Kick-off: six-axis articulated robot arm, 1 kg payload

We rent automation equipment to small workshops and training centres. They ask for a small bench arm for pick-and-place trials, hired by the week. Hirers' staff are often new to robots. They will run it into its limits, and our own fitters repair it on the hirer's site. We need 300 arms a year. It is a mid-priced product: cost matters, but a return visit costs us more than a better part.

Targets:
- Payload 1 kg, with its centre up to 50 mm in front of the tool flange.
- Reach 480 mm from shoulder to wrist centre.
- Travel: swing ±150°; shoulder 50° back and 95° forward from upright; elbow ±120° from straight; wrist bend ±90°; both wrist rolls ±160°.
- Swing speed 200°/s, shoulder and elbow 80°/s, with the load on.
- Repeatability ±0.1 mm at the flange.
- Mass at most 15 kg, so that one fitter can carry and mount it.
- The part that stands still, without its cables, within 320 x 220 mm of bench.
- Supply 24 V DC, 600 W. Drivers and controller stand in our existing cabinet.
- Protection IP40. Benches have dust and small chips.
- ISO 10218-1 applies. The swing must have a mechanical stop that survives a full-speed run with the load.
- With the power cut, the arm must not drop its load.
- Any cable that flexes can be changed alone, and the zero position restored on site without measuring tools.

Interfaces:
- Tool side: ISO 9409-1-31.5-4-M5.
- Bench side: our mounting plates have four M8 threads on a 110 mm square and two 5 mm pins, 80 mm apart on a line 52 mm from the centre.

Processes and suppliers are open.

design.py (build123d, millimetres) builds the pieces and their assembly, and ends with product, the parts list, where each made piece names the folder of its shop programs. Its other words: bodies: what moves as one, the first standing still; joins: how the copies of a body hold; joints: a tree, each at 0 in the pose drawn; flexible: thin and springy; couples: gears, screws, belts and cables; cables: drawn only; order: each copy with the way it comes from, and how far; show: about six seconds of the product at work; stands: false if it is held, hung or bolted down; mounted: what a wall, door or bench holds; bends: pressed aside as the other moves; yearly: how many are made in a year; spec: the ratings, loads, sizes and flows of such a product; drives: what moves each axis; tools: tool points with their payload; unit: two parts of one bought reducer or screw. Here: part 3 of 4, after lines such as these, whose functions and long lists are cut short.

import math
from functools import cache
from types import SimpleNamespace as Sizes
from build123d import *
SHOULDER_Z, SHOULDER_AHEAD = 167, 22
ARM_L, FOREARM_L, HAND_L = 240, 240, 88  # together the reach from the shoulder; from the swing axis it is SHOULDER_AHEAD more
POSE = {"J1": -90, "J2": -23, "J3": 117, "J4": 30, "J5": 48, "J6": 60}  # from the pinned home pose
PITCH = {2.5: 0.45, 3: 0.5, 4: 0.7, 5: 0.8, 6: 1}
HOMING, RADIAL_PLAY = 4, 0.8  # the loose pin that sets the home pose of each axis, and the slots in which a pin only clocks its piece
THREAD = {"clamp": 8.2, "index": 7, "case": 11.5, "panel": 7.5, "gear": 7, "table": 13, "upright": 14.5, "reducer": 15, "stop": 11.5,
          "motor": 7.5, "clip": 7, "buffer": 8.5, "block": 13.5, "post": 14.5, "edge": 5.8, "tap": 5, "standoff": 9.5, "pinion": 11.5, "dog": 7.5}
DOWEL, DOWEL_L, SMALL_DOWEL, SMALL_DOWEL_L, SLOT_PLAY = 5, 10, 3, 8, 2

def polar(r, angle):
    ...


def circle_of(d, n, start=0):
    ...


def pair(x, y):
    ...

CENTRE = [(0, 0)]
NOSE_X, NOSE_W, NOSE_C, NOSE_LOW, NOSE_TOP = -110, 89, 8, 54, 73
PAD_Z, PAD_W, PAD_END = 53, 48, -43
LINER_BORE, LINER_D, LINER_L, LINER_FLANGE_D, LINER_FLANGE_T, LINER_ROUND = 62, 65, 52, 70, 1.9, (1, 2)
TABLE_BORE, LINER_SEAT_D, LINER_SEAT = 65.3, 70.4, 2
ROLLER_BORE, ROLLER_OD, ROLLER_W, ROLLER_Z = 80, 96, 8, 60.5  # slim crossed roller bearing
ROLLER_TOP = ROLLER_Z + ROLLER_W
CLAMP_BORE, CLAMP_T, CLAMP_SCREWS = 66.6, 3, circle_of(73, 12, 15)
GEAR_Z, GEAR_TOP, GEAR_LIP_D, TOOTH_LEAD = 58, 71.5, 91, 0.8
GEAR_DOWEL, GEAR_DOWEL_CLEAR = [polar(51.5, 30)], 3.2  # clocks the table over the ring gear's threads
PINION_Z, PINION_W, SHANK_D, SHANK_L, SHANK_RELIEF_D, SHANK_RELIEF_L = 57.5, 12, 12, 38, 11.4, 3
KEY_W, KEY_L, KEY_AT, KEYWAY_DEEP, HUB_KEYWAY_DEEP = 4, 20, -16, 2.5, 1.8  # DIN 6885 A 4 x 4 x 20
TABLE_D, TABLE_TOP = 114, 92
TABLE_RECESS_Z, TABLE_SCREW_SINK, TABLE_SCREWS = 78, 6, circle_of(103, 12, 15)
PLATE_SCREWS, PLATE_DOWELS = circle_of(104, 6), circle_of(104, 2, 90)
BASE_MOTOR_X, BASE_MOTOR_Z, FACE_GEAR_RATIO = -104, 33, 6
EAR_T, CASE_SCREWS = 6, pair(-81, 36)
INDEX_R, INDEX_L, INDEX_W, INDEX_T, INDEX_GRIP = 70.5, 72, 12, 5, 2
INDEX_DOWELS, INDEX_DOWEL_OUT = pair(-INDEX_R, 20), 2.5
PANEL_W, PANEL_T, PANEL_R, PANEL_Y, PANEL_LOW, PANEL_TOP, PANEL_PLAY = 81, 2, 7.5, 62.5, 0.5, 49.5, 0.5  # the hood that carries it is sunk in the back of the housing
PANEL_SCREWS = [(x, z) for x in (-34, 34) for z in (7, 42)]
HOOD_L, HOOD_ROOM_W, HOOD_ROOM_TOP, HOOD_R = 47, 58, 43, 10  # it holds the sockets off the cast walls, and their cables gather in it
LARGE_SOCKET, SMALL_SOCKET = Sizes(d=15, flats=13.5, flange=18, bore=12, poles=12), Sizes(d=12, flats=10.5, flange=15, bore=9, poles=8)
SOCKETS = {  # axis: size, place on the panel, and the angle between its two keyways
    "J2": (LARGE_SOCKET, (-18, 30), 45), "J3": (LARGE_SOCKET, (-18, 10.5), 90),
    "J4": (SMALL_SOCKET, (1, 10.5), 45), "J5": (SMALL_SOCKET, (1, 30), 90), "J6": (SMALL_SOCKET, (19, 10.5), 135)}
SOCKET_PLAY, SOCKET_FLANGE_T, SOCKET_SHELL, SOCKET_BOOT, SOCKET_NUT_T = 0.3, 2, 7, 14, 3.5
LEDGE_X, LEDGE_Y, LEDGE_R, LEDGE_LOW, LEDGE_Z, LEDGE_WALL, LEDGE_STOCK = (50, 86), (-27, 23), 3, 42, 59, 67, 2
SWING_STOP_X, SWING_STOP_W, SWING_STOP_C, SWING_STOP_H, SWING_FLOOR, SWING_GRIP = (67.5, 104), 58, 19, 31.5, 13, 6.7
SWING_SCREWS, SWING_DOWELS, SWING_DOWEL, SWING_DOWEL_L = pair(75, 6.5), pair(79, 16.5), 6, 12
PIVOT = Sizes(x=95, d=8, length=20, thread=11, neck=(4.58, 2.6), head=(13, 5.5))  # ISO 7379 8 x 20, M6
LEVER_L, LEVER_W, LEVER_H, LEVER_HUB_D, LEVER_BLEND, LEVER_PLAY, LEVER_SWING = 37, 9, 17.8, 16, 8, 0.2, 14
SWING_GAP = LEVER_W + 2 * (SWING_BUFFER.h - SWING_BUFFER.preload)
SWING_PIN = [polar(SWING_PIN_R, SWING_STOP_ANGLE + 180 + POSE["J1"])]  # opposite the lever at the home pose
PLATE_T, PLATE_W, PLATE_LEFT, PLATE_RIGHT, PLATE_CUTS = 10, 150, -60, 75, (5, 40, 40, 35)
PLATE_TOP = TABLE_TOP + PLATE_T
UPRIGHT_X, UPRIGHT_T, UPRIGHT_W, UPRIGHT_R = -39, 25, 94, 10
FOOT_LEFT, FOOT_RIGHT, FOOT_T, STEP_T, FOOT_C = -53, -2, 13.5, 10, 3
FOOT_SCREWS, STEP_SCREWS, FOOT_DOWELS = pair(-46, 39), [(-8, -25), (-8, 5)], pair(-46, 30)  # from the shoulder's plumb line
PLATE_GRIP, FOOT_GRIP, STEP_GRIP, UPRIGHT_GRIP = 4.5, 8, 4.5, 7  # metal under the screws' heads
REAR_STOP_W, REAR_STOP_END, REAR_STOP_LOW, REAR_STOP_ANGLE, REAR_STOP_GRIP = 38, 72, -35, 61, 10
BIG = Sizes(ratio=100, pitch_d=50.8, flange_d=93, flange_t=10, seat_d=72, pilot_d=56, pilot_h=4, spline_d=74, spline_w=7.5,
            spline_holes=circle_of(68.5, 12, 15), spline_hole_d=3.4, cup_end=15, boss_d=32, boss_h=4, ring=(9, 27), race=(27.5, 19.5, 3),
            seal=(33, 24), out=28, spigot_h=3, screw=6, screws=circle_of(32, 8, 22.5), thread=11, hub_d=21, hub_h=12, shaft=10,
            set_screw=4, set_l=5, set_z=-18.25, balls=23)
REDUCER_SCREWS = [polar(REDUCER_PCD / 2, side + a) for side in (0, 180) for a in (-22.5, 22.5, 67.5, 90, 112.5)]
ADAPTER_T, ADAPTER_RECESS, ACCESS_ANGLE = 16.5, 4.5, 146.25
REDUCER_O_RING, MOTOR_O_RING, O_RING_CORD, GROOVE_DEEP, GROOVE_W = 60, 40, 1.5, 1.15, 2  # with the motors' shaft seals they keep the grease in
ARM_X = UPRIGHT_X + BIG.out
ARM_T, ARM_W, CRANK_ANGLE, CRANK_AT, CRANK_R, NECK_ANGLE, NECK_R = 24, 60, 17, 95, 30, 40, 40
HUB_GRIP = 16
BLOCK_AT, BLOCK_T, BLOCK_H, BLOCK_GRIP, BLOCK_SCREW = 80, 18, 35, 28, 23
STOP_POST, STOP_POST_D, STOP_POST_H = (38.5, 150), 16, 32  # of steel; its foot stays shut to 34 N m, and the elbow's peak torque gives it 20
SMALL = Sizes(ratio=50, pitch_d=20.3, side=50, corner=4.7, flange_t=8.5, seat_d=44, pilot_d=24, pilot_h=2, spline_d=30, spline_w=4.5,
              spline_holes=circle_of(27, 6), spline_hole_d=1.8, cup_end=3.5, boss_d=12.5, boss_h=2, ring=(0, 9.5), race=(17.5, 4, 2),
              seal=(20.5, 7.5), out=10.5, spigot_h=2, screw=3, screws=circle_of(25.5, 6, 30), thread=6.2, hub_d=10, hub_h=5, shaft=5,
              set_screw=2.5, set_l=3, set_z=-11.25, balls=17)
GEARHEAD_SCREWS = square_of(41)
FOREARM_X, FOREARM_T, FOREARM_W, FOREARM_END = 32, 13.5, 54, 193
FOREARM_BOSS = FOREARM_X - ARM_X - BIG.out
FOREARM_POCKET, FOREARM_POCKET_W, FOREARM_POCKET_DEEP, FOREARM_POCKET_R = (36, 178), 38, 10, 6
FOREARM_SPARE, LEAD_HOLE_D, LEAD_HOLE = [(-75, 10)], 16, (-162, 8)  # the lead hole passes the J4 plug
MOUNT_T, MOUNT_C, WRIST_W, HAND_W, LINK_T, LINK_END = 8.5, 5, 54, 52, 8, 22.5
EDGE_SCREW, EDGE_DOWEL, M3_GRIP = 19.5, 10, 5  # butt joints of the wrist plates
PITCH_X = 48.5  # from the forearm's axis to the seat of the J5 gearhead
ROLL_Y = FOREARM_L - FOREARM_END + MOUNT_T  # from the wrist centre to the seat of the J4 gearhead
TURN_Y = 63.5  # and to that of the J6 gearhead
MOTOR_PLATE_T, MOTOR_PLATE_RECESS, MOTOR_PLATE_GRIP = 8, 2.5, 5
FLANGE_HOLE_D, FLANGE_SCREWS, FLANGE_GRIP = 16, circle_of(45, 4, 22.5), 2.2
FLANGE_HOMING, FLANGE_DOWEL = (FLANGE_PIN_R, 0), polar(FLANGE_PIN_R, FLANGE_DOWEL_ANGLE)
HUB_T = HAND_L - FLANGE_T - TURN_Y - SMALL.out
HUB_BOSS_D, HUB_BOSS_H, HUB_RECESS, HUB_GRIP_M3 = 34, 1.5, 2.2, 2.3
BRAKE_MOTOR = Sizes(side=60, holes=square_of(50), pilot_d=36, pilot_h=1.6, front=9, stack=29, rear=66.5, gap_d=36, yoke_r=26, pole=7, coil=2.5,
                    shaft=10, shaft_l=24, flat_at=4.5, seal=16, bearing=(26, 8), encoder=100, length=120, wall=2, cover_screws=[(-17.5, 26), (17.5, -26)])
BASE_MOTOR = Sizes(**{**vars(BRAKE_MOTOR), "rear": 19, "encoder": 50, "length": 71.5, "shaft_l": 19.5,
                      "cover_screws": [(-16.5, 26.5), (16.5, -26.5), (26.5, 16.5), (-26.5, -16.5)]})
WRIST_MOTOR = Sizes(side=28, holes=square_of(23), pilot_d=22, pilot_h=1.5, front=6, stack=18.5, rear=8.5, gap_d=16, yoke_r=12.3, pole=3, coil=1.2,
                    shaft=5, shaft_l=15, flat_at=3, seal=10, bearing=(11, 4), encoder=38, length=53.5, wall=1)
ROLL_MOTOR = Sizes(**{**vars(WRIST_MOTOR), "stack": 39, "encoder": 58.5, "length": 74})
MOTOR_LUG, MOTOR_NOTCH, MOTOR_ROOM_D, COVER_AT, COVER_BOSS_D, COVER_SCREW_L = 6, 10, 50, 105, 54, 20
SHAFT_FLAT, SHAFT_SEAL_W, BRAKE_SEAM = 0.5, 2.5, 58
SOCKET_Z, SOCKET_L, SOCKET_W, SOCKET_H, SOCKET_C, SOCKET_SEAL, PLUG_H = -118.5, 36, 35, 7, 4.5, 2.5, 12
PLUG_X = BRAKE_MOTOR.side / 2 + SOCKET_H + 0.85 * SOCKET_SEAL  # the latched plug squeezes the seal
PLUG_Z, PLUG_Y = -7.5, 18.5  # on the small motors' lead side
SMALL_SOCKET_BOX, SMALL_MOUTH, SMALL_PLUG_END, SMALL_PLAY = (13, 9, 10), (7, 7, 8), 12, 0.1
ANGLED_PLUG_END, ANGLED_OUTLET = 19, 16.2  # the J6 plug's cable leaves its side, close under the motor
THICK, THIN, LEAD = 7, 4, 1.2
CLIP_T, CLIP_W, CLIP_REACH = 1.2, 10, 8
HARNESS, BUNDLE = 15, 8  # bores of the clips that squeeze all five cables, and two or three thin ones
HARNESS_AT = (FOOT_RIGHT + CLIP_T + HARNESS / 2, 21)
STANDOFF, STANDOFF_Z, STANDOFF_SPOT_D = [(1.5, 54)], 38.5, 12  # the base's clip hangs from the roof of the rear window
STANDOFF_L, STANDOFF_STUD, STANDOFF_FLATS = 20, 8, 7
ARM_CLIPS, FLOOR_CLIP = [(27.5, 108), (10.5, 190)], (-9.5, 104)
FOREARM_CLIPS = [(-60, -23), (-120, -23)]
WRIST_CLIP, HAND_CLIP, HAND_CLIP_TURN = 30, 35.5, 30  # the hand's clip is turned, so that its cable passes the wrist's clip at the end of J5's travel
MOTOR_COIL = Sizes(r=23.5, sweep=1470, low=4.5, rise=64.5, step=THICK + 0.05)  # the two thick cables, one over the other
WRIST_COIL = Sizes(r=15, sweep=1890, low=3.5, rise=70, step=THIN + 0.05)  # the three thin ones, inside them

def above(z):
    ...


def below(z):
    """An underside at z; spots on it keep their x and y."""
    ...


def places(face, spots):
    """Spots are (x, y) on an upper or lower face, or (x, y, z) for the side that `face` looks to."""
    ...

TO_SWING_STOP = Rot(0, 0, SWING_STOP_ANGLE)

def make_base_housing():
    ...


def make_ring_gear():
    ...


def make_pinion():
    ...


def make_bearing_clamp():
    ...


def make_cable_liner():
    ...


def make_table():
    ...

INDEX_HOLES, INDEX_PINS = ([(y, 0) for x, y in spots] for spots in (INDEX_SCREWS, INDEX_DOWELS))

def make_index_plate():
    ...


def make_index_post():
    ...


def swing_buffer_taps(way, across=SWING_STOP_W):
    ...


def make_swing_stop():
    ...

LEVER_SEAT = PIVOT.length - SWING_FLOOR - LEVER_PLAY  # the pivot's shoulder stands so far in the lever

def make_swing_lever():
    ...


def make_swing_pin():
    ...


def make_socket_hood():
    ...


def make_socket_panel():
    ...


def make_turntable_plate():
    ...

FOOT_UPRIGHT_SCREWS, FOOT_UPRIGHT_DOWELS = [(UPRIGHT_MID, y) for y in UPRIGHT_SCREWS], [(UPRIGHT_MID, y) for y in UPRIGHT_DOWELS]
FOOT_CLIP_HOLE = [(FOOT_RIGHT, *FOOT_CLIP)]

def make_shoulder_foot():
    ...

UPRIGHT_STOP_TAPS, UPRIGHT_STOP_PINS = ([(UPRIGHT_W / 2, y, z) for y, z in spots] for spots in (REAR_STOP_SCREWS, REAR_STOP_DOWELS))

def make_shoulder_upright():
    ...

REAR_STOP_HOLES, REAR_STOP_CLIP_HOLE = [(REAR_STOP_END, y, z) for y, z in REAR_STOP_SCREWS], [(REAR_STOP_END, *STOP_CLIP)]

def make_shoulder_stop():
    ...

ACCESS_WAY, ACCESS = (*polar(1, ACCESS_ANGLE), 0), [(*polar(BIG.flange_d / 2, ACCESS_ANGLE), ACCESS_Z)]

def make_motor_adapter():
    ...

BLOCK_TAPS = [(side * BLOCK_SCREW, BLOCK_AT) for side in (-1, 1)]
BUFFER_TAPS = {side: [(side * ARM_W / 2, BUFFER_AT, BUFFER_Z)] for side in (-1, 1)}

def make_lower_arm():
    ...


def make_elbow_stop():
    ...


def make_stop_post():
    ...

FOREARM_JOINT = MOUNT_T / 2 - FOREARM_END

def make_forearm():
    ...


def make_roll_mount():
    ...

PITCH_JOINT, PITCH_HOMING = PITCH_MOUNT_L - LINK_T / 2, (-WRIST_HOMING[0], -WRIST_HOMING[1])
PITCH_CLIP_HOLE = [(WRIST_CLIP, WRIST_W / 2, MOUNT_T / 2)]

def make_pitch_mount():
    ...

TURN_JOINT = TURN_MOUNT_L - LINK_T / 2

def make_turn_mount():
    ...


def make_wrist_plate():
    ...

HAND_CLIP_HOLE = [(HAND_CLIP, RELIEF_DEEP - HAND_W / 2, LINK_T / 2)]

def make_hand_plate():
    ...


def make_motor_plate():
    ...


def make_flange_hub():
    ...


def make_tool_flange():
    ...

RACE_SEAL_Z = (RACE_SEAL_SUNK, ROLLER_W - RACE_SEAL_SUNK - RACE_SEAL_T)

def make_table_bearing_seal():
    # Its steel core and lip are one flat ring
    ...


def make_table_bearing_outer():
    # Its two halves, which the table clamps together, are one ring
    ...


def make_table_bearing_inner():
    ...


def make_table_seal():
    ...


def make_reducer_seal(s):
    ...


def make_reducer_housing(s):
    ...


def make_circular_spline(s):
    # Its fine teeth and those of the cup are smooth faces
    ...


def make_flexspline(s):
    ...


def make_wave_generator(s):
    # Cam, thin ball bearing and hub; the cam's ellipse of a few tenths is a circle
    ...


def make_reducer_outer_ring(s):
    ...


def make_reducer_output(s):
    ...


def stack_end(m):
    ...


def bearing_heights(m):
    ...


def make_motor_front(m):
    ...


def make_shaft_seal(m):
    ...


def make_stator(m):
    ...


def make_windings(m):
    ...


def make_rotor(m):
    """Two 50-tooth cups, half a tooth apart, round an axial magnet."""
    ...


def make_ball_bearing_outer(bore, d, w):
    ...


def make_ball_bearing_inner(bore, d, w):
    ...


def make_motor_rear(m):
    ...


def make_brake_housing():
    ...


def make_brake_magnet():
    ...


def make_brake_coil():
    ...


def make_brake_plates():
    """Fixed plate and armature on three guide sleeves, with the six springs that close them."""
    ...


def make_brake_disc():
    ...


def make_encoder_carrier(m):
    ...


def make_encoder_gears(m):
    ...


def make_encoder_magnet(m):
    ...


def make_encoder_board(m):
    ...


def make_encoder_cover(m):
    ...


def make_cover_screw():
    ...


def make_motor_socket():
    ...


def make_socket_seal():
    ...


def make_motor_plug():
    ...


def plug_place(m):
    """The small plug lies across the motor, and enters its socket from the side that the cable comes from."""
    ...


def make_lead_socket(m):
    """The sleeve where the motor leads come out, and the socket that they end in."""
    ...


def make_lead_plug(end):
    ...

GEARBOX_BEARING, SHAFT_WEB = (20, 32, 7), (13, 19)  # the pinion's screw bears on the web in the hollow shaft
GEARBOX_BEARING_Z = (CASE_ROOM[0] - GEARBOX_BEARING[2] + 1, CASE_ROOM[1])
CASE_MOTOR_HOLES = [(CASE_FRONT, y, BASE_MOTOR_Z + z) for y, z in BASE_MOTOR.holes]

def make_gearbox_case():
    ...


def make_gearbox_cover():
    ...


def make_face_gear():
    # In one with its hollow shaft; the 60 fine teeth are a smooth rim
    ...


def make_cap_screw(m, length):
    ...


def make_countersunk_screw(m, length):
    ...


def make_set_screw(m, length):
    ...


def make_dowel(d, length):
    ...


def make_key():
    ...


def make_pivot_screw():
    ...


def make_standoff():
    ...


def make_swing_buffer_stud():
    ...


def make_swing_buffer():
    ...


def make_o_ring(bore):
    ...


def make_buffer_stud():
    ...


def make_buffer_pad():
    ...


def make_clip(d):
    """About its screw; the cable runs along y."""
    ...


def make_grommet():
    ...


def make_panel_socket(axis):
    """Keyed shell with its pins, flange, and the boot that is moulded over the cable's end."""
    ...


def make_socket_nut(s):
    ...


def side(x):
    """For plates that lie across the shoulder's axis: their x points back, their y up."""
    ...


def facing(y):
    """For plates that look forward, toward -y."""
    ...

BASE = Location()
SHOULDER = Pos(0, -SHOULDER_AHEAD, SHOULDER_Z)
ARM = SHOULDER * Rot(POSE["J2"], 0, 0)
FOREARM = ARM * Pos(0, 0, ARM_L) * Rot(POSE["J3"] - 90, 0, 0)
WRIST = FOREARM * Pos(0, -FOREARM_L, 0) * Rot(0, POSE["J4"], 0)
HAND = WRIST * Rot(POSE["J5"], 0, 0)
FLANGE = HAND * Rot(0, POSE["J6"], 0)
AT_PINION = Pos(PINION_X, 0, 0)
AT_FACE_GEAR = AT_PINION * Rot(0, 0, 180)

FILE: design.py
AT_BASE_MOTOR = Pos(0, 0, BASE_MOTOR_Z) * side(BASE_MOTOR_X)
AT_INDEX = Pos(-INDEX_R, 0, NOSE_TOP) * Rot(0, 0, 90)
AT_SWING_STOP = Pos(0, 0, LEDGE_Z) * TO_SWING_STOP
AT_LEVER = AT_SWING_STOP * Pos(PIVOT.x, 0, SWING_FLOOR + LEVER_PLAY)
AT_SWING_BUFFERS = [AT_SWING_STOP * places((0, -way, 0), swing_buffer_taps(way, SWING_GAP))[0] for way in (-1, 1)]
AT_SHANK = AT_FACE_GEAR * Pos(0, 0, PINION_Z)
AT_KEY = AT_SHANK * Location(Plane(origin=(SHANK_D / 2 - KEYWAY_DEEP, 0, KEY_AT), x_dir=(0, 0, 1), z_dir=(1, 0, 0)))

AT_PLATE, AT_FOOT = Pos(0, 0, TABLE_TOP), Pos(0, -SHOULDER_AHEAD, PLATE_TOP)
AT_UPRIGHT, AT_ARM, AT_FOREARM = SHOULDER * side(UPRIGHT_X), ARM * side(ARM_X), FOREARM * side(FOREARM_X)
AT_BLOCK = AT_ARM * Pos(0, BLOCK_AT + BLOCK_T / 2, ARM_T) * Rot(90, 0, 0)
AT_ROLL, AT_TURN = FOREARM * facing(FOREARM_L - ROLL_Y), HAND * facing(TURN_Y)
AT_PITCH = WRIST * Location(Plane(origin=(PITCH_X, 0, 0), x_dir=(0, 1, 0), z_dir=(-1, 0, 0)))
AT_WRIST_PLATE, AT_HUB = WRIST * facing(SMALL.out - ROLL_Y), FLANGE * facing(TURN_Y + SMALL.out)
AT_HAND_PLATE = HAND * Location(Plane(origin=(PITCH_X - SMALL.out, 0, 0), x_dir=(0, -1, 0), z_dir=(-1, 0, 0)))
AT_FLANGE = AT_HUB * Pos(0, 0, HUB_T)

REDUCERS = [AT_UPRIGHT, AT_ARM * Pos(0, ARM_L, 0)]
REDUCER_OUTPUTS = [AT_ARM * Pos(0, 0, -BIG.out), AT_FOREARM * Pos(0, 0, -FOREARM_BOSS - BIG.out)]
ADAPTERS = [at * Pos(0, 0, -BIG.flange_t - ADAPTER_T) for at in REDUCERS]  # and the faces of the brake motors
TO_ACCESS = Rot(0, 0, ACCESS_ANGLE)
GEARHEADS = [AT_ROLL, AT_PITCH, AT_TURN]
GEARHEAD_OUTPUTS = [at * Pos(0, 0, -SMALL.out) for at in (AT_WRIST_PLATE, AT_HAND_PLATE, AT_HUB)]
MOTOR_PLATES = [at * Pos(0, 0, -SMALL.flange_t - MOTOR_PLATE_T) for at in GEARHEADS]
SMALL_MOTORS = [at * Rot(0, 0, turn) for at, turn in zip(MOTOR_PLATES, (0, -90, 90))]
ROLL_MOTORS, WRIST_MOTORS = SMALL_MOTORS[:1], SMALL_MOTORS[1:]
SMALL_PLUGS = [at * plug_place(m) for at, m in zip(SMALL_MOTORS, (ROLL_MOTOR, WRIST_MOTOR, WRIST_MOTOR))]
AT_HOOD = Location(Plane(origin=(0, PANEL_Y, 0), x_dir=(-1, 0, 0), z_dir=(0, 1, 0)))
AT_PANEL = AT_HOOD * Pos(0, 0, HOOD_L)
AT_SOCKET = {axis: AT_PANEL * Pos(spot) for axis, (s, spot, key) in SOCKETS.items()}
AT_BUFFERS = [AT_ARM * places((way, 0, 0), spots)[0] for way, spots in BUFFER_TAPS.items()]


def clip_at(frame, spot, normal, tab):
    return frame * Location(Plane(origin=spot, x_dir=tab, z_dir=normal))


BASE_CLIP = clip_at(BASE, (*STANDOFF[0], STANDOFF_Z - STANDOFF_L), (0, 0, -1), (-1, 0, 0))
CLIPS = {  # bore: places
    HARNESS: [clip_at(AT_FOOT, FOOT_CLIP_HOLE[0], (1, 0, 0), (0, -1, 0))],
    THICK: [clip_at(AT_UPRIGHT, REAR_STOP_CLIP_HOLE[0], (1, 0, 0), (0, 1, 0)), *[clip_at(AT_ARM, (*spot, ARM_T), (0, 0, 1), (-1, 0, 0)) for spot in (FLOOR_CLIP, ARM_CLIPS[1])]],
    BUNDLE: [clip_at(AT_ARM, (*ARM_CLIPS[0], ARM_T), (0, 0, 1), (1, 0, 0)), *[clip_at(AT_FOREARM, (*spot, FOREARM_T), (0, 0, 1), (0, -1, 0)) for spot in FOREARM_CLIPS],
             clip_at(AT_PITCH, PITCH_CLIP_HOLE[0], (0, 1, 0), (0, 0, 1))],
    THIN: [clip_at(AT_HAND_PLATE, HAND_CLIP_HOLE[0], (0, -1, 0), (-1, 0, 0)) * Rot(0, 0, HAND_CLIP_TURN)],
}


def copies(frames, piece, *inner):
    return [frame * place * piece for frame in frames for place in inner or [Location()]]


def lifted(*heights):
    return [Pos(0, 0, z) for z in heights]


def inward(spots, way, by):
    return [tuple(Vector(spot) - Vector(way) * by) for spot in spots]


def screws(frames, face, spots, m, length):
    return copies(frames, make_cap_screw(m, length), *places(face, spots))


def dowels(frames, z, spots, d, length):
    """Half in each of the two pieces that meet at z."""
    return copies(frames, make_dowel(d, length), *places(above(z - length / 2), spots))


def motor_bearings(m, frames, make):
    return copies(frames, make(m.shaft, *m.bearing), *lifted(*bearing_heights(m)))


def hub_screw(s):
    return places((1, 0, 0), [(s.shaft / 2 - SHAFT_FLAT + s.set_l, 0, s.set_z)])[0]


if __name__ == "__main__":
    assembly = Compound(children=[
        BASE * make_base_housing(),  # Base housing-1
        BASE * make_ring_gear(),  # Ring gear-1
        Pos(0, 0, ROLLER_Z) * make_table_bearing_outer(),  # Table bearing outer ring-1
        Pos(0, 0, ROLLER_Z) * make_table_bearing_inner(),  # Table bearing inner ring-1
        *copies([Pos(0, 0, ROLLER_Z)], make_table_bearing_seal(), *lifted(*RACE_SEAL_Z)),  # Table bearing seal
        Pos(0, 0, ROLLER_TOP) * make_bearing_clamp(),  # Bearing clamp-1
        *screws([BASE], above(ROLLER_TOP + CLAMP_T), CLAMP_SCREWS, 3, 10),  # Clamp screw, thread lock
        BASE * make_table_seal(),  # Table seal-1
        BASE * make_table(),  # Table-1
        *screws([BASE], above(TABLE_TOP - TABLE_SCREW_SINK), TABLE_SCREWS, 3, 20),  # Table screw
        *dowels([BASE], GEAR_TOP, GEAR_DOWEL, SMALL_DOWEL, SMALL_DOWEL_L),  # Gear dowel
        Pos(0, 0, TABLE_TOP - LINER_SEAT + LINER_FLANGE_T) * make_cable_liner(),  # Cable liner-1
        AT_SHANK * make_pinion(),  # Pinion-1
        AT_KEY * make_key(),  # Pinion key-1
        *screws([AT_FACE_GEAR], below(SHAFT_WEB[0]), CENTRE, 5, 16),  # Pinion screw
        AT_PINION * make_gearbox_case(),  # Gearbox case-1
        AT_PINION * make_gearbox_cover(),  # Gearbox cover-1
        AT_FACE_GEAR * make_face_gear(),  # Face gear-1
        *copies([AT_PINION], make_ball_bearing_outer(*GEARBOX_BEARING), *lifted(*GEARBOX_BEARING_Z)),  # Gearbox bearing outer ring
        *copies([AT_PINION], make_ball_bearing_inner(*GEARBOX_BEARING), *lifted(*GEARBOX_BEARING_Z)),  # Gearbox bearing inner ring
        *screws([BASE], below(PAD_Z - EAR_T), CASE_SCREWS, 4, 16),  # Gearbox screw
        AT_BASE_MOTOR * make_motor_front(BASE_MOTOR),  # Base motor front cap-1
        AT_BASE_MOTOR * make_stator(BASE_MOTOR),  # Base motor stator-1
        AT_BASE_MOTOR * make_windings(BASE_MOTOR),  # Base motor windings-1
        AT_BASE_MOTOR * make_rotor(BASE_MOTOR),  # Base motor rotor-1
        *motor_bearings(BASE_MOTOR, [AT_BASE_MOTOR], make_ball_bearing_outer),  # Base motor bearing outer ring
        *motor_bearings(BASE_MOTOR, [AT_BASE_MOTOR], make_ball_bearing_inner),  # Base motor bearing inner ring
        AT_BASE_MOTOR * make_motor_rear(BASE_MOTOR),  # Base motor rear cap-1
        AT_BASE_MOTOR * make_encoder_carrier(BASE_MOTOR),  # Base motor encoder carrier-1
        AT_BASE_MOTOR * make_encoder_gears(BASE_MOTOR),  # Base motor encoder counter-1
        AT_BASE_MOTOR * make_encoder_magnet(BASE_MOTOR),  # Base motor encoder magnet-1
        AT_BASE_MOTOR * make_encoder_board(BASE_MOTOR),  # Base motor encoder board-1
        AT_BASE_MOTOR * make_encoder_cover(BASE_MOTOR),  # Base motor encoder cover-1
        *copies([AT_BASE_MOTOR], make_cover_screw(), *places(below(1.5 - BASE_MOTOR.length), BASE_MOTOR.cover_screws)),  # Base motor cover screw
        *screws([AT_BASE_MOTOR, *ADAPTERS], below(-MOTOR_LUG), BRAKE_MOTOR.holes, 4, 12),  # Motor screw
        AT_INDEX * make_index_plate(),  # Index plate-1
        AT_INDEX * Pos(0, 0, INDEX_T) * make_index_post(),  # Index post-1
        *screws([AT_INDEX], above(INDEX_GRIP), INDEX_HOLES, 3, 8),  # Index screw
        *copies([BASE], make_dowel(SMALL_DOWEL, SMALL_DOWEL_L), *places(above(NOSE_TOP + INDEX_DOWEL_OUT - SMALL_DOWEL_L), INDEX_DOWELS)),  # Index dowel
        AT_SWING_STOP * make_swing_stop(),  # Swing stop-1
        *screws([AT_SWING_STOP], above(SWING_GRIP), SWING_SCREWS, 6, 20),  # Swing stop screw
        *dowels([AT_SWING_STOP], 0, SWING_DOWELS, SWING_DOWEL, SWING_DOWEL_L),  # Swing stop dowel
        *copies(AT_SWING_BUFFERS, make_swing_buffer_stud()),  # Swing buffer stud
        *copies(AT_SWING_BUFFERS, make_swing_buffer()),  # Swing buffer pad
        AT_LEVER * make_swing_lever(),  # Swing lever-1
        AT_LEVER * places(below(LEVER_SEAT), CENTRE)[0] * make_pivot_screw(),  # Lever shoulder screw-1
        AT_HOOD * make_socket_hood(),  # Socket hood-1
        AT_PANEL * make_socket_panel(),  # Socket panel-1
        *screws([AT_PANEL], above(PANEL_T), PANEL_SCREWS, 4, 55),  # Panel screw
        AT_SOCKET["J2"] * make_panel_socket("J2"),  # J2 panel socket-1
        AT_SOCKET["J3"] * make_panel_socket("J3"),  # J3 panel socket-1
        AT_SOCKET["J4"] * make_panel_socket("J4"),  # J4 panel socket-1
        AT_SOCKET["J5"] * make_panel_socket("J5"),  # J5 panel socket-1
        AT_SOCKET["J6"] * make_panel_socket("J6"),  # J6 panel socket-1
        *copies([AT_SOCKET[axis] for axis in ("J2", "J3")], make_socket_nut(LARGE_SOCKET), *lifted(PANEL_T)),  # Large socket nut
        *copies([AT_SOCKET[axis] for axis in ("J4", "J5", "J6")], make_socket_nut(SMALL_SOCKET), *lifted(PANEL_T)),  # Small socket nut
        AT_PLATE * make_turntable_plate(),  # Turntable plate-1
        *screws([AT_PLATE], above(PLATE_GRIP), PLATE_SCREWS, 5, 16),  # Plate screw
        *dowels([AT_PLATE], 0, PLATE_DOWELS, DOWEL, DOWEL_L),  # Dowel
        AT_PLATE * Pos(SWING_PIN[0]) * make_swing_pin(),  # Swing pin-1
        AT_PLATE * Pos(*SWING_PIN[0], PLATE_T) * make_countersunk_screw(5, 10),  # Swing pin screw-1
        AT_FOOT * make_shoulder_foot(),  # Shoulder foot-1
        *dowels([AT_FOOT], 0, FOOT_DOWELS, DOWEL, DOWEL_L),  # Dowel
        *dowels([AT_FOOT], FOOT_T, FOOT_UPRIGHT_DOWELS, DOWEL, DOWEL_L),  # Dowel
        *screws([AT_FOOT], above(FOOT_GRIP), FOOT_SCREWS, 5, 16),  # Foot screw
        *screws([AT_FOOT], above(STEP_GRIP), STEP_SCREWS, 5, 12),  # Step screw
        AT_UPRIGHT * make_shoulder_upright(),  # Shoulder upright-1
        *screws([AT_FOOT], below(FOOT_T - UPRIGHT_GRIP), FOOT_UPRIGHT_SCREWS, 6, 20),  # Upright screw
        AT_UPRIGHT * make_shoulder_stop(),  # Shoulder stop-1
        *screws([AT_UPRIGHT], (1, 0, 0), inward(UPRIGHT_STOP_TAPS, (-1, 0, 0), REAR_STOP_GRIP), 5, 20),  # Shoulder stop screw
        *copies([AT_UPRIGHT], make_dowel(DOWEL, DOWEL_L), *places((1, 0, 0), inward(UPRIGHT_STOP_PINS, (1, 0, 0), DOWEL_L / 2))),  # Dowel
        *copies(REDUCERS, make_reducer_housing(BIG)),  # Reducer housing
        *copies(REDUCERS, make_circular_spline(BIG)),  # Reducer circular spline
        *copies(REDUCERS, make_reducer_outer_ring(BIG)),  # Reducer bearing outer ring
        *copies(REDUCERS, make_reducer_seal(BIG)),  # Reducer oil seal
        *copies(REDUCERS, make_wave_generator(BIG), TO_ACCESS),  # Reducer wave generator
        *copies(REDUCER_OUTPUTS, make_flexspline(BIG)),  # Reducer flexspline
        *copies(REDUCER_OUTPUTS, make_reducer_output(BIG)),  # Reducer output bearing ring
        *copies(REDUCERS, make_set_screw(BIG.set_screw, BIG.set_l), TO_ACCESS * hub_screw(BIG)),  # Reducer set screw
        *copies(ADAPTERS, make_motor_adapter()),  # Motor adapter
        *copies(ADAPTERS, make_o_ring(REDUCER_O_RING), Pos(0, 0, ADAPTER_T - GROOVE_DEEP / 2)),  # Adapter O-ring
        *copies(ADAPTERS, make_o_ring(MOTOR_O_RING), Pos(0, 0, GROOVE_DEEP / 2)),  # Motor O-ring
        *copies(ADAPTERS, make_set_screw(5, 5), *places(ACCESS_WAY, inward(ACCESS, ACCESS_WAY, 1))),  # Access plug screw
        *screws(ADAPTERS, below(0), REDUCER_SCREWS, 5, 40),  # Reducer screw
        *screws(REDUCER_OUTPUTS, above(BIG.out + HUB_GRIP), BIG.screws, 6, 25),  # Output screw
        *copies(ADAPTERS, make_motor_front(BRAKE_MOTOR)),  # Brake motor front cap
        *copies(ADAPTERS, make_shaft_seal(BRAKE_MOTOR)),  # Brake motor shaft seal
        *copies(ADAPTERS, make_stator(BRAKE_MOTOR)),  # Brake motor stator
        *copies(ADAPTERS, make_windings(BRAKE_MOTOR)),  # Brake motor windings
        *copies(ADAPTERS, make_rotor(BRAKE_MOTOR), TO_ACCESS),  # Brake motor rotor
        *motor_bearings(BRAKE_MOTOR, ADAPTERS, make_ball_bearing_outer),  # Brake motor bearing outer ring
        *motor_bearings(BRAKE_MOTOR, ADAPTERS, make_ball_bearing_inner),  # Brake motor bearing inner ring
        *copies(ADAPTERS, make_motor_rear(BRAKE_MOTOR)),  # Brake motor rear cap
        *copies(ADAPTERS, make_brake_housing()),  # Brake housing
        *copies(ADAPTERS, make_brake_magnet()),  # Brake magnet
        *copies(ADAPTERS, make_brake_coil()),  # Brake coil
        *copies(ADAPTERS, make_brake_plates()),  # Brake armature
        *copies(ADAPTERS, make_brake_disc()),  # Brake disc
        *copies(ADAPTERS, make_encoder_carrier(BRAKE_MOTOR)),  # Brake motor encoder carrier
        *copies(ADAPTERS, make_encoder_gears(BRAKE_MOTOR)),  # Brake motor encoder counter
        *copies(ADAPTERS, make_encoder_magnet(BRAKE_MOTOR)),  # Brake motor encoder magnet
        *copies(ADAPTERS, make_encoder_board(BRAKE_MOTOR)),  # Brake motor encoder board
        *copies(ADAPTERS, make_encoder_cover(BRAKE_MOTOR)),  # Brake motor encoder cover
        *copies(ADAPTERS, make_cover_screw(), *places(below(1.5 - BRAKE_MOTOR.length), BRAKE_MOTOR.cover_screws)),  # Brake motor cover screw
        *copies(ADAPTERS, make_motor_socket()),  # Brake motor socket
        *copies(ADAPTERS, make_socket_seal()),  # Brake motor socket seal
        *copies(ADAPTERS, make_motor_plug()),  # Brake motor plug
        AT_ARM * make_lower_arm(),  # Lower arm-1
        *copies(AT_BUFFERS, make_buffer_stud()),  # Buffer stud
        *copies(AT_BUFFERS, make_buffer_pad()),  # Buffer pad
        AT_BLOCK * make_elbow_stop(),  # Elbow stop-1
        AT_ARM * Pos(*STOP_POST, ARM_T) * make_stop_post(),  # Stop post-1
        *screws([AT_ARM], above(ARM_T + BLOCK_GRIP), BLOCK_TAPS, 5, 40),  # Elbow stop screw
        *screws([AT_ARM], above(ARM_T + STOP_POST_H), [STOP_POST], 6, 45),  # Stop post screw
        AT_FOREARM * make_forearm(),  # Forearm-1
        AT_ROLL * make_roll_mount(),  # Roll mount-1
        AT_WRIST_PLATE * make_wrist_plate(),  # Wrist plate-1
        AT_PITCH * make_pitch_mount(),  # Pitch mount-1
        AT_HAND_PLATE * make_hand_plate(),  # Hand plate-1
        AT_TURN * make_turn_mount(),  # Turn mount-1
        *screws([AT_FOREARM], above(M3_GRIP), pair(FOREARM_JOINT, EDGE_SCREW), 3, 10),  # Mount screw
        *screws([AT_PITCH], below(MOUNT_T - M3_GRIP), pair(PITCH_JOINT, EDGE_SCREW), 3, 10),  # Mount screw
        *screws([AT_TURN], above(M3_GRIP), pair(TURN_JOINT, EDGE_SCREW), 3, 10),  # Mount screw
        *dowels([AT_FOREARM], 0, pair(FOREARM_JOINT, EDGE_DOWEL), SMALL_DOWEL, SMALL_DOWEL_L),  # Mount dowel
        *dowels([AT_PITCH], MOUNT_T, pair(PITCH_JOINT, EDGE_DOWEL), SMALL_DOWEL, SMALL_DOWEL_L),  # Mount dowel
        *dowels([AT_TURN], 0, pair(TURN_JOINT, EDGE_DOWEL), SMALL_DOWEL, SMALL_DOWEL_L),  # Mount dowel
        *copies(GEARHEADS, make_reducer_housing(SMALL)),  # Gearhead housing
        *copies(GEARHEADS, make_circular_spline(SMALL)),  # Gearhead circular spline
        *copies(GEARHEADS, make_reducer_outer_ring(SMALL)),  # Gearhead bearing outer ring
        *copies(GEARHEADS, make_reducer_seal(SMALL)),  # Gearhead oil seal
        *copies(GEARHEADS, make_wave_generator(SMALL)),  # Gearhead wave generator
        *copies(GEARHEAD_OUTPUTS, make_flexspline(SMALL)),  # Gearhead flexspline
        *copies(GEARHEAD_OUTPUTS, make_reducer_output(SMALL)),  # Gearhead output bearing ring
        *copies(GEARHEADS, make_set_screw(SMALL.set_screw, SMALL.set_l), hub_screw(SMALL)),  # Gearhead set screw
        *copies(MOTOR_PLATES, make_motor_plate()),  # Motor plate
        *copies(MOTOR_PLATES, make_o_ring(MOTOR_O_RING), Pos(0, 0, MOTOR_PLATE_T - GROOVE_DEEP / 2)),  # Gearhead O-ring
        *screws(MOTOR_PLATES, below(0), GEARHEAD_SCREWS, 3, 22),  # Gearhead screw
        *screws(MOTOR_PLATES, above(MOTOR_PLATE_GRIP), WRIST_MOTOR.holes, 2.5, 8),  # Small motor screw
        *screws(GEARHEAD_OUTPUTS[:2], above(SMALL.out + M3_GRIP), SMALL.screws, 3, 10),  # Wrist screw
        *copies(ROLL_MOTORS, make_motor_front(ROLL_MOTOR)),  # Roll motor front cap
        *copies(ROLL_MOTORS, make_shaft_seal(ROLL_MOTOR)),  # Roll motor shaft seal
        *copies(ROLL_MOTORS, make_stator(ROLL_MOTOR)),  # Roll motor stator
        *copies(ROLL_MOTORS, make_windings(ROLL_MOTOR)),  # Roll motor windings
        *copies(MOTOR_PLATES[:1], make_rotor(ROLL_MOTOR)),  # Roll motor rotor
        *motor_bearings(ROLL_MOTOR, ROLL_MOTORS, make_ball_bearing_outer),  # Roll motor bearing outer ring
        *motor_bearings(ROLL_MOTOR, ROLL_MOTORS, make_ball_bearing_inner),  # Roll motor bearing inner ring
        *copies(ROLL_MOTORS, make_motor_rear(ROLL_MOTOR)),  # Roll motor rear cap
        *copies(ROLL_MOTORS, make_encoder_carrier(ROLL_MOTOR)),  # Roll motor encoder carrier
        *copies(ROLL_MOTORS, make_encoder_gears(ROLL_MOTOR)),  # Roll motor encoder counter
        *copies(ROLL_MOTORS, make_encoder_magnet(ROLL_MOTOR)),  # Roll motor encoder magnet
        *copies(ROLL_MOTORS, make_encoder_board(ROLL_MOTOR)),  # Roll motor encoder board
        *copies(ROLL_MOTORS, make_encoder_cover(ROLL_MOTOR)),  # Roll motor encoder cover
        *copies(ROLL_MOTORS, make_lead_socket(ROLL_MOTOR)),  # Roll motor socket
        *copies(WRIST_MOTORS, make_motor_front(WRIST_MOTOR)),  # Wrist motor front cap
        *copies(WRIST_MOTORS, make_shaft_seal(WRIST_MOTOR)),  # Wrist motor shaft seal
        *copies(WRIST_MOTORS, make_stator(WRIST_MOTOR)),  # Wrist motor stator
        *copies(WRIST_MOTORS, make_windings(WRIST_MOTOR)),  # Wrist motor windings
        *copies(MOTOR_PLATES[1:], make_rotor(WRIST_MOTOR)),  # Wrist motor rotor
        *motor_bearings(WRIST_MOTOR, WRIST_MOTORS, make_ball_bearing_outer),  # Wrist motor bearing outer ring
        *motor_bearings(WRIST_MOTOR, WRIST_MOTORS, make_ball_bearing_inner),  # Wrist motor bearing inner ring
        *copies(WRIST_MOTORS, make_motor_rear(WRIST_MOTOR)),  # Wrist motor rear cap
        *copies(WRIST_MOTORS, make_encoder_carrier(WRIST_MOTOR)),  # Wrist motor encoder carrier
        *copies(WRIST_MOTORS, make_encoder_gears(WRIST_MOTOR)),  # Wrist motor encoder counter
        *copies(WRIST_MOTORS, make_encoder_magnet(WRIST_MOTOR)),  # Wrist motor encoder magnet
        *copies(WRIST_MOTORS, make_encoder_board(WRIST_MOTOR)),  # Wrist motor encoder board
        *copies(WRIST_MOTORS, make_encoder_cover(WRIST_MOTOR)),  # Wrist motor encoder cover
        *copies(WRIST_MOTORS, make_lead_socket(WRIST_MOTOR)),  # Wrist motor socket
        *copies(SMALL_PLUGS[:2], make_lead_plug(SMALL_PLUG_END)),  # Wrist motor plug
        SMALL_PLUGS[2] * make_lead_plug(ANGLED_PLUG_END),  # Angled motor plug-1
        AT_HUB * make_flange_hub(),  # Flange hub-1
        *screws([AT_HUB], above(HUB_GRIP_M3), SMALL.screws, 3, 8),  # Hub screw
        AT_FLANGE * make_tool_flange(),  # Tool flange-1
        *dowels([AT_FLANGE], 0, [FLANGE_DOWEL], HOMING, 8),  # Flange dowel
        *screws([AT_FLANGE], above(FLANGE_GRIP), FLANGE_SCREWS, 4, 8),  # Flange screw
        *copies([*CLIPS[HARNESS], BASE_CLIP], make_clip(HARNESS)),  # Harness clip
        *copies(CLIPS[THICK], make_clip(THICK)),  # Motor cable clip
        *copies(CLIPS[BUNDLE], make_clip(BUNDLE)),  # Bundle clip
        *copies(CLIPS[THIN], make_clip(THIN)),  # Wrist cable clip
        AT_FOREARM * Pos(*LEAD_HOLE, FOREARM_POCKET_DEEP) * make_grommet(),  # Grommet-1
        *screws([*sum(CLIPS.values(), []), BASE_CLIP], above(2 * CLIP_T), CENTRE, 4, 8),  # Clip screw
        places(below(STANDOFF_Z), STANDOFF)[0] * make_standoff(),  # Clip standoff-1
    ])


# ================================================================ cables
def way(body, frame, *points):
    """Points of a cable on one body, each (x, y, z) and its direction."""
    return [(body, (frame * Pos(p[:3])).position, ((frame * Pos(p[3:])).position - frame.position).normalized()) for p in points]


def bundle(route, across, count, lay):
    """Thin cables that touch, along one route; they turn about each other by `lay` degrees in each 100 of it."""
    strands, across, (_, last, before) = [[] for _ in range(count)], Vector(across).normalized(), route[0]
    for body, at, heading in route:
        across -= (before + heading) * (across.dot(heading) / (1 + before.dot(heading)))
        across, last, before = across.normalized().rotate(Axis((0, 0, 0), heading), lay * (at - last).length / 100), at, heading
        for strand, (a, b) in zip(strands, circle_of(THIN / math.sin(math.pi / count), count)):
            strand.append((body, at + across * a + heading.cross(across) * b, heading))
    return strands


def cable(d, finish, *routes):
    return {"d": d, "finish": finish, "through": [[body, [round(v, 2) for v in at], [round(v, 3) for v in heading]] for route in routes for body, at, heading in route]}


UP, BACK, AHEAD, LEFT = (0, 0, 1), (0, 1, 0), (0, -1, 0), (-1, 0, 0)
ARM_FACE, FOREARM_FACE = ARM_X + ARM_T, FOREARM_X + FOREARM_T


def from_socket(axis):
    return way("base", AT_SOCKET[axis], (0, 0, -SOCKET_BOOT, 0, 0, -1))


def through_base_clip(dx, dz):
    """Forward through the base's clip, so far off its middle."""
    return way("base", BASE_CLIP, *[(-HARNESS / 2 - CLIP_REACH - dx, end * CLIP_W / 2, HARNESS / 2 + CLIP_T - dz, 0, -1, 0) for end in (1, -1)])

def service_coil(c, k):
    """The k-th cable from below, clockwise up round the swing axis from +x. It keeps its length, so J1 changes its radius."""
    sweep = c.sweep - POSE["J1"]
    r, climb = c.r * c.sweep / sweep, c.rise / sweep
    return way("base", BASE, *[(*polar(r, -angle), c.low + k * c.step + climb * angle, *polar(r, -angle - 90), math.degrees(climb)) for angle in range(0, sweep + 1, 30)])


def through_plate(dx, dy):
    """Up through the turret's harness clip, so far off its middle."""
    x, y = HARNESS_AT[0] + dx, HARNESS_AT[1] + dy
    return way("turret", BASE, (x, y, PLATE_TOP + 3, *UP), (x, y, PLATE_TOP + CLIP_W, *UP))


def into_small_plug(body, k):
    return way(body, SMALL_PLUGS[k], (SMALL_PLUG_END, 0, 0, *LEFT))


def into_angled_plug():
    return way("hand", SMALL_PLUGS[2], (ANGLED_OUTLET, (SMALL_PLAY - SMALL_MOUTH[1]) / 2, 0, *BACK))


def into_plug(body, motor):
    return way(body, motor, (PLUG_X + PLUG_H / 2, 0, SOCKET_Z + SOCKET_L, 0, 0, -1))


def through_clip(body, d, k, heading):
    r = d / 2
    return way(body, CLIPS[d][k], *[(-r - CLIP_REACH, end * heading * CLIP_W / 2, r + CLIP_T, 0, heading, 0) for end in (-1, 1)])


def into_notch(off_the_arm, y):
    return way("lower arm", ARM, (ARM_FACE + off_the_arm, y, BLOCK_AT - BLOCK_T / 2, *UP))


# Each span across a joint is at least 20 longer than it needs to be anywhere in the joint's range, with bends of three diameters.
# Between the clips on base and turret each cable is a coil of over four turns, which J1 opens and closes by 170 degrees each way.
WRIST_CABLES = bundle(
    through_plate(0, -4) + way("turret", ARM, (17, 35.5, -23, 0.6, -0.7, 0), (25.5, 0.5, -15.5, -0.05, -0.8, 0.6))
    + way("lower arm", ARM, (25.5, -6.5, 17.5, 0.05, 0.55, 0.8), (24, 13.5, 44, -0.25, 0.2, 0.95)) + into_notch(5.2, 11.8) + through_clip("lower arm", BUNDLE, 0, 1)
    + way("lower arm", ARM, (47, 24, 138, 0.85, 0.4, 0.3), (74, 64, 172, 0.05, 0.4, 0.7), (74, 58, 230, -0.1, -0.5, 0.85)) + way("forearm", ARM, (59, -7, 240, -0.25, -0.75, -0.6))
    + through_clip("forearm", BUNDLE, 1, -1) + through_clip("forearm", BUNDLE, 2, -1), BACK, 3, lay=-11)
(_, J5_AT, ALONG), (_, J6_AT, _) = WRIST_CABLES[1].pop(), WRIST_CABLES[2].pop()
ROLL_LOOP = bundle(
    [("forearm", (J5_AT + J6_AT) / 2, ALONG)] + way("forearm", FOREARM, (84, -148, -22, 0.85, 0.1, -0.3)) + way("wrist", FOREARM, (126, -152, -39, 0.65, -0.6, -0.45), (97, -185, -57, -0.95, 0.2, 0.1), (61, -180, -56, -1, -0.1, 0))
    + through_clip("wrist", BUNDLE, 3, -1), J6_AT - J5_AT, 2, lay=25)


def leads(body, motor, m):
    """Four sensor leads and four winding leads from the back of a small motor to its plug."""
    sensor = [cable(LEAD, f"{colour} plastic", way(body, motor, (x, PLUG_Y + 1.6, 1 - m.encoder, *UP), (x, PLUG_Y + 2, PLUG_Z - 5, *UP)))
              for x, colour in zip((-4.5, -2.5, 0, 3), ("brown", "purple", "black", "white"))]
    return sensor + [cable(LEAD, f"{colour} plastic", way(body, motor, (x, PLUG_Y - 2.6, 15 - stack_end(m) - m.rear, *UP), (x, PLUG_Y - 2, PLUG_Z - 5, *UP)))
                     for x, colour in zip((-3, -1, 1, 3), ("red", "black", "orange", "blue"))]


# Supply: one rail of 24 V DC, 25 A (600 W), in the cabinet. The emergency stop and the cage door give a stop of category 1 (IEC 60204-1): the safety relay
# has all six drivers brake under power, which halts J1 from full speed in 0.28 s, and cuts the rail off them 0.5 s later. The brakes of J2 and J3 then close,
# and the relay's contactors short the windings of J1 and the wrist, which have no brakes, so that a loaded hand sinks slowly.
# J1 motor (3.6 A) and its encoder: driver 1, by the motor's own two cables, which are cut short on their way to the cabinet
# J2 and J3 motors (3.8 A), brakes (24 V, 0.25 A, from the driver's brake output) and encoders: drivers 2 and 3, one 7 mm hybrid cable each,
# from a 12-pin socket of its own: 4 pins for the windings, 2 for the brake, 4 for the encoder, and the shell for the screen.
# J4 motor (limited to 0.8 A), J5 and J6 motors (1.6 A) and encoders: drivers 4 to 6, one 4 mm hybrid cable each, whose keyed plug latches in the socket on the motor's leads,
# from an 8-pin socket of its own: 4 pins for the windings, 4 for the encoder, and the shell for the screen.
# No two sockets have the same size and keyways, so that each driver's cable fits only its own.
CABLES = [
    *[cable(5.5, "black rubber", way("base", AT_BASE_MOTOR, (38.5, y, -58, 1, 0, 0), (118, y, -58, 1, 0, 0))) for y in (-3, 3)],
    cable(THICK, "black rubber", from_socket("J2"), way("base", BASE, (19, 77.5, 22, 0.05, -0.65, -0.7)), through_base_clip(2.5, THICK / 2), service_coil(MOTOR_COIL, 1),
          way("turret", BASE, (-22, 2.5, 77, 0.1, 0.95, 0), (-13, 18.5, 80.5, 0.75, 0.55, 0.35), (-2, 23.5, 90, 0.6, 0.05, 0.8)), through_plate(-THICK / 2, 2.5),
          way("turret", BASE, (15, 27, 137, 0.65, 0.45, 0.55), (16.5, 56.5, 149.5, -0.65, 0.75, 0.05), (-12, 60.5, 143.5, -0.75, -0.55, -0.3)), through_clip("turret", THICK, 0, -1),
          way("turret", BASE, (-85, 43, 151, -0.85, -0.35, 0.3)), into_plug("turret", ADAPTERS[0])),
    cable(THICK, "black rubber", from_socket("J3"), through_base_clip(2.5, -THICK / 2), service_coil(MOTOR_COIL, 0),
          way("turret", BASE, (-24.5, 5, 70.5, 0.1, 1, 0.05), (-9.5, 24, 75, 0.85, 0.3, 0.35), (8, 24.5, 92, 0.3, -0.1, 0.95)), through_plate(THICK / 2, 2.5),
          way("turret", ARM, (33.5, 46, -9, 0.9, -0.35, 0.35), (57.5, 36.5, 11.5, 0.45, -0.45, 0.8)),
          way("lower arm", ARM, (52, 9, 36.5, -0.65, -0.7, 0.25), (26.5, -1.5, 49, -0.75, 0.15, 0.7)), into_notch(4.7, 2),
          through_clip("lower arm", THICK, 1, -1), through_clip("lower arm", THICK, 2, -1),
          way("lower arm", ARM, (19, 41, 224, -0.1, 0.8, 0.55), (-11, 64, 240, -0.95, 0.2, 0.15)), into_plug("lower arm", ADAPTERS[1])),
    cable(THIN, "black rubber", from_socket("J4"), through_base_clip(-1.7, 0), way("base", BASE, (16, 18, 7.5, -0.05, -1, -0.1)), service_coil(WRIST_COIL, 1),
          way("turret", BASE, (-7.5, 14, 81.5, 0.75, 0.55, 0.4), (3.5, 18.5, 91, 0.5, 0.1, 0.85)), WRIST_CABLES[0],
          way("forearm", FOREARM, (57.5, -136.5, -9.5, 0.75, -0.6, -0.1), (66, -147.5, -5.5, 0.2, -0.75, 0.5), (62.5, -158, 3.5, -0.65, -0.5, 0.55),
              (FOREARM_FACE + 1.5, *LEAD_HOLE, *LEFT), (FOREARM_X + 8, *LEAD_HOLE, *LEFT), (26.5, -161.5, 12.5, -0.85, 0.05, 0.5)), into_small_plug("forearm", 0)),
    cable(THIN, "black rubber", from_socket("J5"), through_base_clip(-5.15, THIN / 2), service_coil(WRIST_COIL, 2),
          way("turret", BASE, (-10, 10.5, 84.5, 0.7, 0.65, 0.35), (1, 15.5, 92.5, 0.65, 0.1, 0.8)), WRIST_CABLES[1], ROLL_LOOP[1],
          way("wrist", WRIST, (63, 5, -40, 0.8, -0.4, -0.4), (81.5, 9, -42, 0.65, 0.7, 0.4), (79.5, 20.5, -26, -0.75, 0.05, 0.7)), into_small_plug("wrist", 1)),
    cable(THIN, "black rubber", from_socket("J6"), way("base", BASE, (-4.5, 77, 9, 0.9, -0.45, -0.1)), through_base_clip(-5.15, -THIN / 2), service_coil(WRIST_COIL, 0),
          way("turret", BASE, (-7.5, 13.5, 77, 0.75, 0.5, 0.35), (5.5, 16.5, 87.5, 0.5, -0.05, 0.8)), WRIST_CABLES[2], ROLL_LOOP[0],
          way("wrist", WRIST, (80, 3, -35, 0.95, 0, -0.25), (97, 17, -52, -0.1, 0.7, -0.7)), way("hand", WRIST, (82, 25, -68, -0.85, -0.2, -0.5)),
          through_clip("hand", THIN, 0, -1), way("hand", HAND, (12, -38, -16.1, -1, 0.05, -0.05)), into_angled_plug()),
    *leads("forearm", SMALL_MOTORS[0], ROLL_MOTOR), *leads("wrist", SMALL_MOTORS[1], WRIST_MOTOR), *leads("hand", SMALL_MOTORS[2], WRIST_MOTOR),
]


# ================================================================ product
def n(name, first=1, last=None):
    return [f"{name}-{k}" for k in range(first, (last or first) + 1)]


def threads(d, ends, pitch=None, male=False):
    return {"threads": [{"male": male, "d": d, "pitch": pitch or PITCH[d], "from": list(a), "to": list(b)} for a, b in ends]}


def unit(name, parts):
    return {part: {"bought": name, "material": material, "finish": finish, "grams": grams, **dict(*more)} for part, (material, finish, grams, *more) in parts.items()}


def motor_parts(prefix, grams, finishes, more={}):
    """grams: front cap, stator, windings, rotor, the two bearing rings, rear cap, encoder carrier and cover."""
    front, stator, windings, rotor, outer, inner, rear, carrier, cover = grams
    return {
        f"{prefix} front cap": ("die-cast aluminium", finishes[0], front, more), f"{prefix} stator": ("laminated steel", "#2c2c2e paint", stator),
        f"{prefix} windings": ("copper", "copper", windings), f"{prefix} rotor": ("steel and magnet", "ground steel", rotor),
        f"{prefix} bearing outer ring": ("bearing steel", "ground steel", outer), f"{prefix} bearing inner ring": ("bearing steel", "ground steel", inner),
        f"{prefix} rear cap": ("die-cast aluminium", finishes[0], rear), f"{prefix} encoder carrier": ("steel", "zinc steel", carrier),
        f"{prefix} encoder counter": ("acetal", "white plastic", carrier / 8), f"{prefix} encoder magnet": ("ferrite", "dark grey", carrier / 6),
        f"{prefix} encoder board": ("FR4", "green plastic", carrier / 4), f"{prefix} encoder cover": ("PBT" if finishes[1] == BLACK else "die-cast aluminium", finishes[1], cover),
    }


def reducer_parts(prefix, s, grams):
    housing, spline, outer, seal, cam, cup, output = grams
    return {
        f"{prefix} housing": ("aluminium", "aluminium", housing), f"{prefix} circular spline": ("ductile iron", "grey steel", spline),
        f"{prefix} bearing outer ring": ("bearing steel", "blackened steel", outer), f"{prefix} oil seal": ("rubber NBR", "black rubber", seal),
        f"{prefix} wave generator": ("bearing steel", "bright steel", cam, threads(s.set_screw, [((s.shaft / 2 - SHAFT_FLAT, 0, s.set_z), (s.hub_d / 2, 0, s.set_z))])),
        f"{prefix} flexspline": ("alloy steel", "bright steel", cup),
        f"{prefix} output bearing ring": ("bearing steel", "ground steel", output, threads(s.screw, [((*p, s.out), (*p, s.out - s.thread)) for p in s.screws])),
    }


CAST_GREY, BLACK = "#a6a6a4 paint", "#2c2c2e plastic"
SMALL_FACE = threads(2.5, [((*p, 0), (*p, -4)) for p in WRIST_MOTOR.holes])
BASE_DRIVE = unit("stepper motor 60 x 72, 24 V, 1 N m, with absolute encoder and right-angle gearbox 6 to 1, hollow shaft 12 H7 with keyway", {
    **motor_parts("Base motor", (65, 350, 80, 230, 12, 8, 105, 19, 72), (CAST_GREY, "#2c2c2e paint")), "Base motor cover screw": ("steel", "zinc steel", 1),
    "Gearbox case": ("die-cast aluminium", CAST_GREY, 240, threads(4, [(p, (p[0] + THREAD["motor"], *p[1:])) for p in CASE_MOTOR_HOLES])),
    "Gearbox cover": ("die-cast aluminium", CAST_GREY, 30), "Face gear": ("case-hardened steel", "ground steel", 180),
    "Gearbox bearing outer ring": ("bearing steel", "ground steel", 10), "Gearbox bearing inner ring": ("bearing steel", "ground steel", 8)})
BRAKE_DRIVE = unit("stepper motor 60 x 120, 24 V, 1 N m, with shaft seal, absolute encoder and spring-applied brake 0.5 N m", {
    **motor_parts("Brake motor", (65, 350, 80, 265, 12, 8, 105, 19, 60), (CAST_GREY, CAST_GREY)), "Brake motor cover screw": ("steel", "zinc steel", 1),
    "Brake motor shaft seal": ("rubber NBR", "black rubber", 0.4), "Brake housing": ("die-cast aluminium", CAST_GREY, 155),
    "Brake magnet": ("steel", "zinc steel", 170), "Brake coil": ("copper", "copper", 55),
    "Brake armature": ("steel", "grey steel", 70), "Brake disc": ("steel hub with linings", "black", 15),
    "Brake motor socket": ("die-cast aluminium", CAST_GREY, 15), "Brake motor socket seal": ("silicone", "#a01818 rubber", 2)})
ROLL_DRIVE = unit("stepper motor 28 x 74, 24 V, 0.19 N m, with shaft seal and absolute encoder", {
    **motor_parts("Roll motor", (11, 122, 23, 58, 1, 0.7, 21, 6, 3.5), ("aluminium", BLACK), SMALL_FACE), "Roll motor socket": ("PA6", BLACK, 1.4),
    "Roll motor shaft seal": ("rubber NBR", "black rubber", 0.2)})
WRIST_DRIVE = unit("stepper motor 28 x 54, 24 V, 0.095 N m, with shaft seal and absolute encoder", {
    **motor_parts("Wrist motor", (11, 58, 12, 30, 1, 0.7, 21, 6, 3.5), ("aluminium", BLACK), SMALL_FACE), "Wrist motor socket": ("PA6", BLACK, 1.4),
    "Wrist motor shaft seal": ("rubber NBR", "black rubber", 0.2)})
REDUCER = unit("strain wave reducer, cup unit size 20, 100 to 1, 52 N m, with crossed roller bearing", reducer_parts("Reducer", BIG, (116, 128, 190, 2.2, 98, 41, 225)))
GEARHEAD = unit("strain wave reducer, flat gearhead size 8, 50 to 1, 1.8 N m, with crossed roller bearing", reducer_parts("Gearhead", SMALL, (42, 14, 36, 0.8, 8.5, 3.2, 65)))

MADE = {
    **{name: ("aluminium 6061-T6", "aluminium") for name in (
        "Index plate", "Turntable plate", "Shoulder foot", "Shoulder upright", "Shoulder stop", "Motor adapter", "Lower arm", "Elbow stop", "Forearm",
        "Roll mount", "Wrist plate", "Pitch mount", "Hand plate", "Turn mount", "Motor plate", "Flange hub", "Tool flange")},
    "Base housing": ("aluminium A356", "#34323a paint"), **{name: ("aluminium 6061-T6", "black anodise") for name in ("Table", "Swing stop", "Socket hood")},
    "Ring gear": ("alloy steel 42CrMo4", "bright steel"), "Pinion": ("case-hardening steel 16MnCr5", "grey steel"),
    "Bearing clamp": ("mild steel S235", "zinc steel"), "Index post": ("stainless steel 303", "stainless steel"), "Stop post": ("steel C45", "zinc steel"),
    "Socket panel": ("aluminium 5052-H32", "black anodise"), "Cable liner": ("acetal (POM)", "black plastic"),
    "Swing pin": ("alloy steel 42CrMo4", "zinc steel"), "Swing lever": ("alloy steel 42CrMo4", "zinc steel"),
}
# Cap screws are of class 12.9. All screws and the buffers' studs go in with medium thread lock, which also seals the access plugs and the small motors' screws.
STANDARD = {
    "Clamp screw, thread lock": "ISO4762 M3x10", "Table screw": "ISO4762 M3x20", "Gearbox screw": "ISO4762 M4x16", "Motor screw": "ISO4762 M4x12", "Index screw": "ISO4762 M3x8",
    "Panel screw": "ISO4762 M4x55", "Plate screw": "ISO4762 M5x16", "Foot screw": "ISO4762 M5x16", "Step screw": "ISO4762 M5x12", "Upright screw": "ISO4762 M6x20",
    "Shoulder stop screw": "ISO4762 M5x20", "Reducer screw": "ISO4762 M5x40", "Output screw": "ISO4762 M6x25", "Elbow stop screw": "ISO4762 M5x40",
    "Mount screw": "ISO4762 M3x10", "Gearhead screw": "ISO4762 M3x22", "Small motor screw": "ISO4762 M2.5x8", "Wrist screw": "ISO4762 M3x10", "Hub screw": "ISO4762 M3x8",
    "Flange screw": "ISO4762 M4x8", "Clip screw": "ISO4762 M4x8", "Reducer set screw": "ISO4026 M4x5", "Access plug screw": "ISO4026 M5x5", "Gearhead set screw": "ISO4026 M2.5x3",
    "Dowel": "ISO2338 5x10", "Mount dowel": "ISO2338 3x8", "Flange dowel": "ISO2338 4x8", "Adapter O-ring": "ORING 60x1.5", "Motor O-ring": "ORING 40x1.5",
    "Gear dowel": "ISO2338 3x8", "Index dowel": "ISO2338 3x8", "Swing stop dowel": "ISO2338 6x12", "Swing stop screw": "ISO4762 M6x20", "Stop post screw": "ISO4762 M6x45",
    "Gearhead O-ring": "ORING 40x1.5", "Swing pin screw": "ISO10642 M5x10", "Pinion screw": "ISO4762 M5x16",
}


def members(parts, k, *words):
    """The copies in the k-th unit of a kind, or those whose names hold one of the words."""
    each = lambda part: 4 if part == "Base motor cover screw" else 2 if any(word in part for word in ("motor bearing", "Gearbox bearing", "cover screw")) else 1
    return [copy for part in parts if not words or any(word in part for word in words) for copy in n(part, each(part) * (k - 1) + 1, each(part) * k)]


def spinning(parts, k):
    return members(parts, k, "motor rotor", "motor bearing inner", "encoder magnet", "Brake disc", "wave generator")


def output(parts, k):
    return members(parts, k, "flexspline", "output bearing ring")


def standing(parts, k):
    return [copy for copy in members(parts, k) if copy not in spinning(parts, k) + output(parts, k)]


def big_drive(k):
    return (standing(REDUCER, k) + standing(BRAKE_DRIVE, k) + n("Motor adapter", k) + n("Adapter O-ring", k) + n("Motor O-ring", k) + n("Access plug screw", k) + n("Brake motor plug", k)
            + n("Reducer screw", 10 * k - 9, 10 * k) + n("Motor screw", 4 * k + 1, 4 * k + 4))


SMALL_DRIVES = {1: (ROLL_DRIVE, 1), 2: (WRIST_DRIVE, 1), 3: (WRIST_DRIVE, 2)}
LEAD_PLUGS = n("Wrist motor plug", 1, 2) + n("Angled motor plug")
MOUNTS = {1: ("Roll mount-1", AT_ROLL), 2: ("Pitch mount-1", AT_PITCH), 3: ("Turn mount-1", AT_TURN)}


def small_drive(k):
    return (standing(GEARHEAD, k) + standing(*SMALL_DRIVES[k]) + [MOUNTS[k][0]] + n("Motor plate", k) + n("Gearhead O-ring", k) + n("Gearhead screw", 4 * k - 3, 4 * k) + n("Small motor screw", 4 * k - 3, 4 * k)
            + n("Mount screw", 2 * k - 1, 2 * k) + n("Mount dowel", 2 * k - 1, 2 * k) + [LEAD_PLUGS[k - 1]])
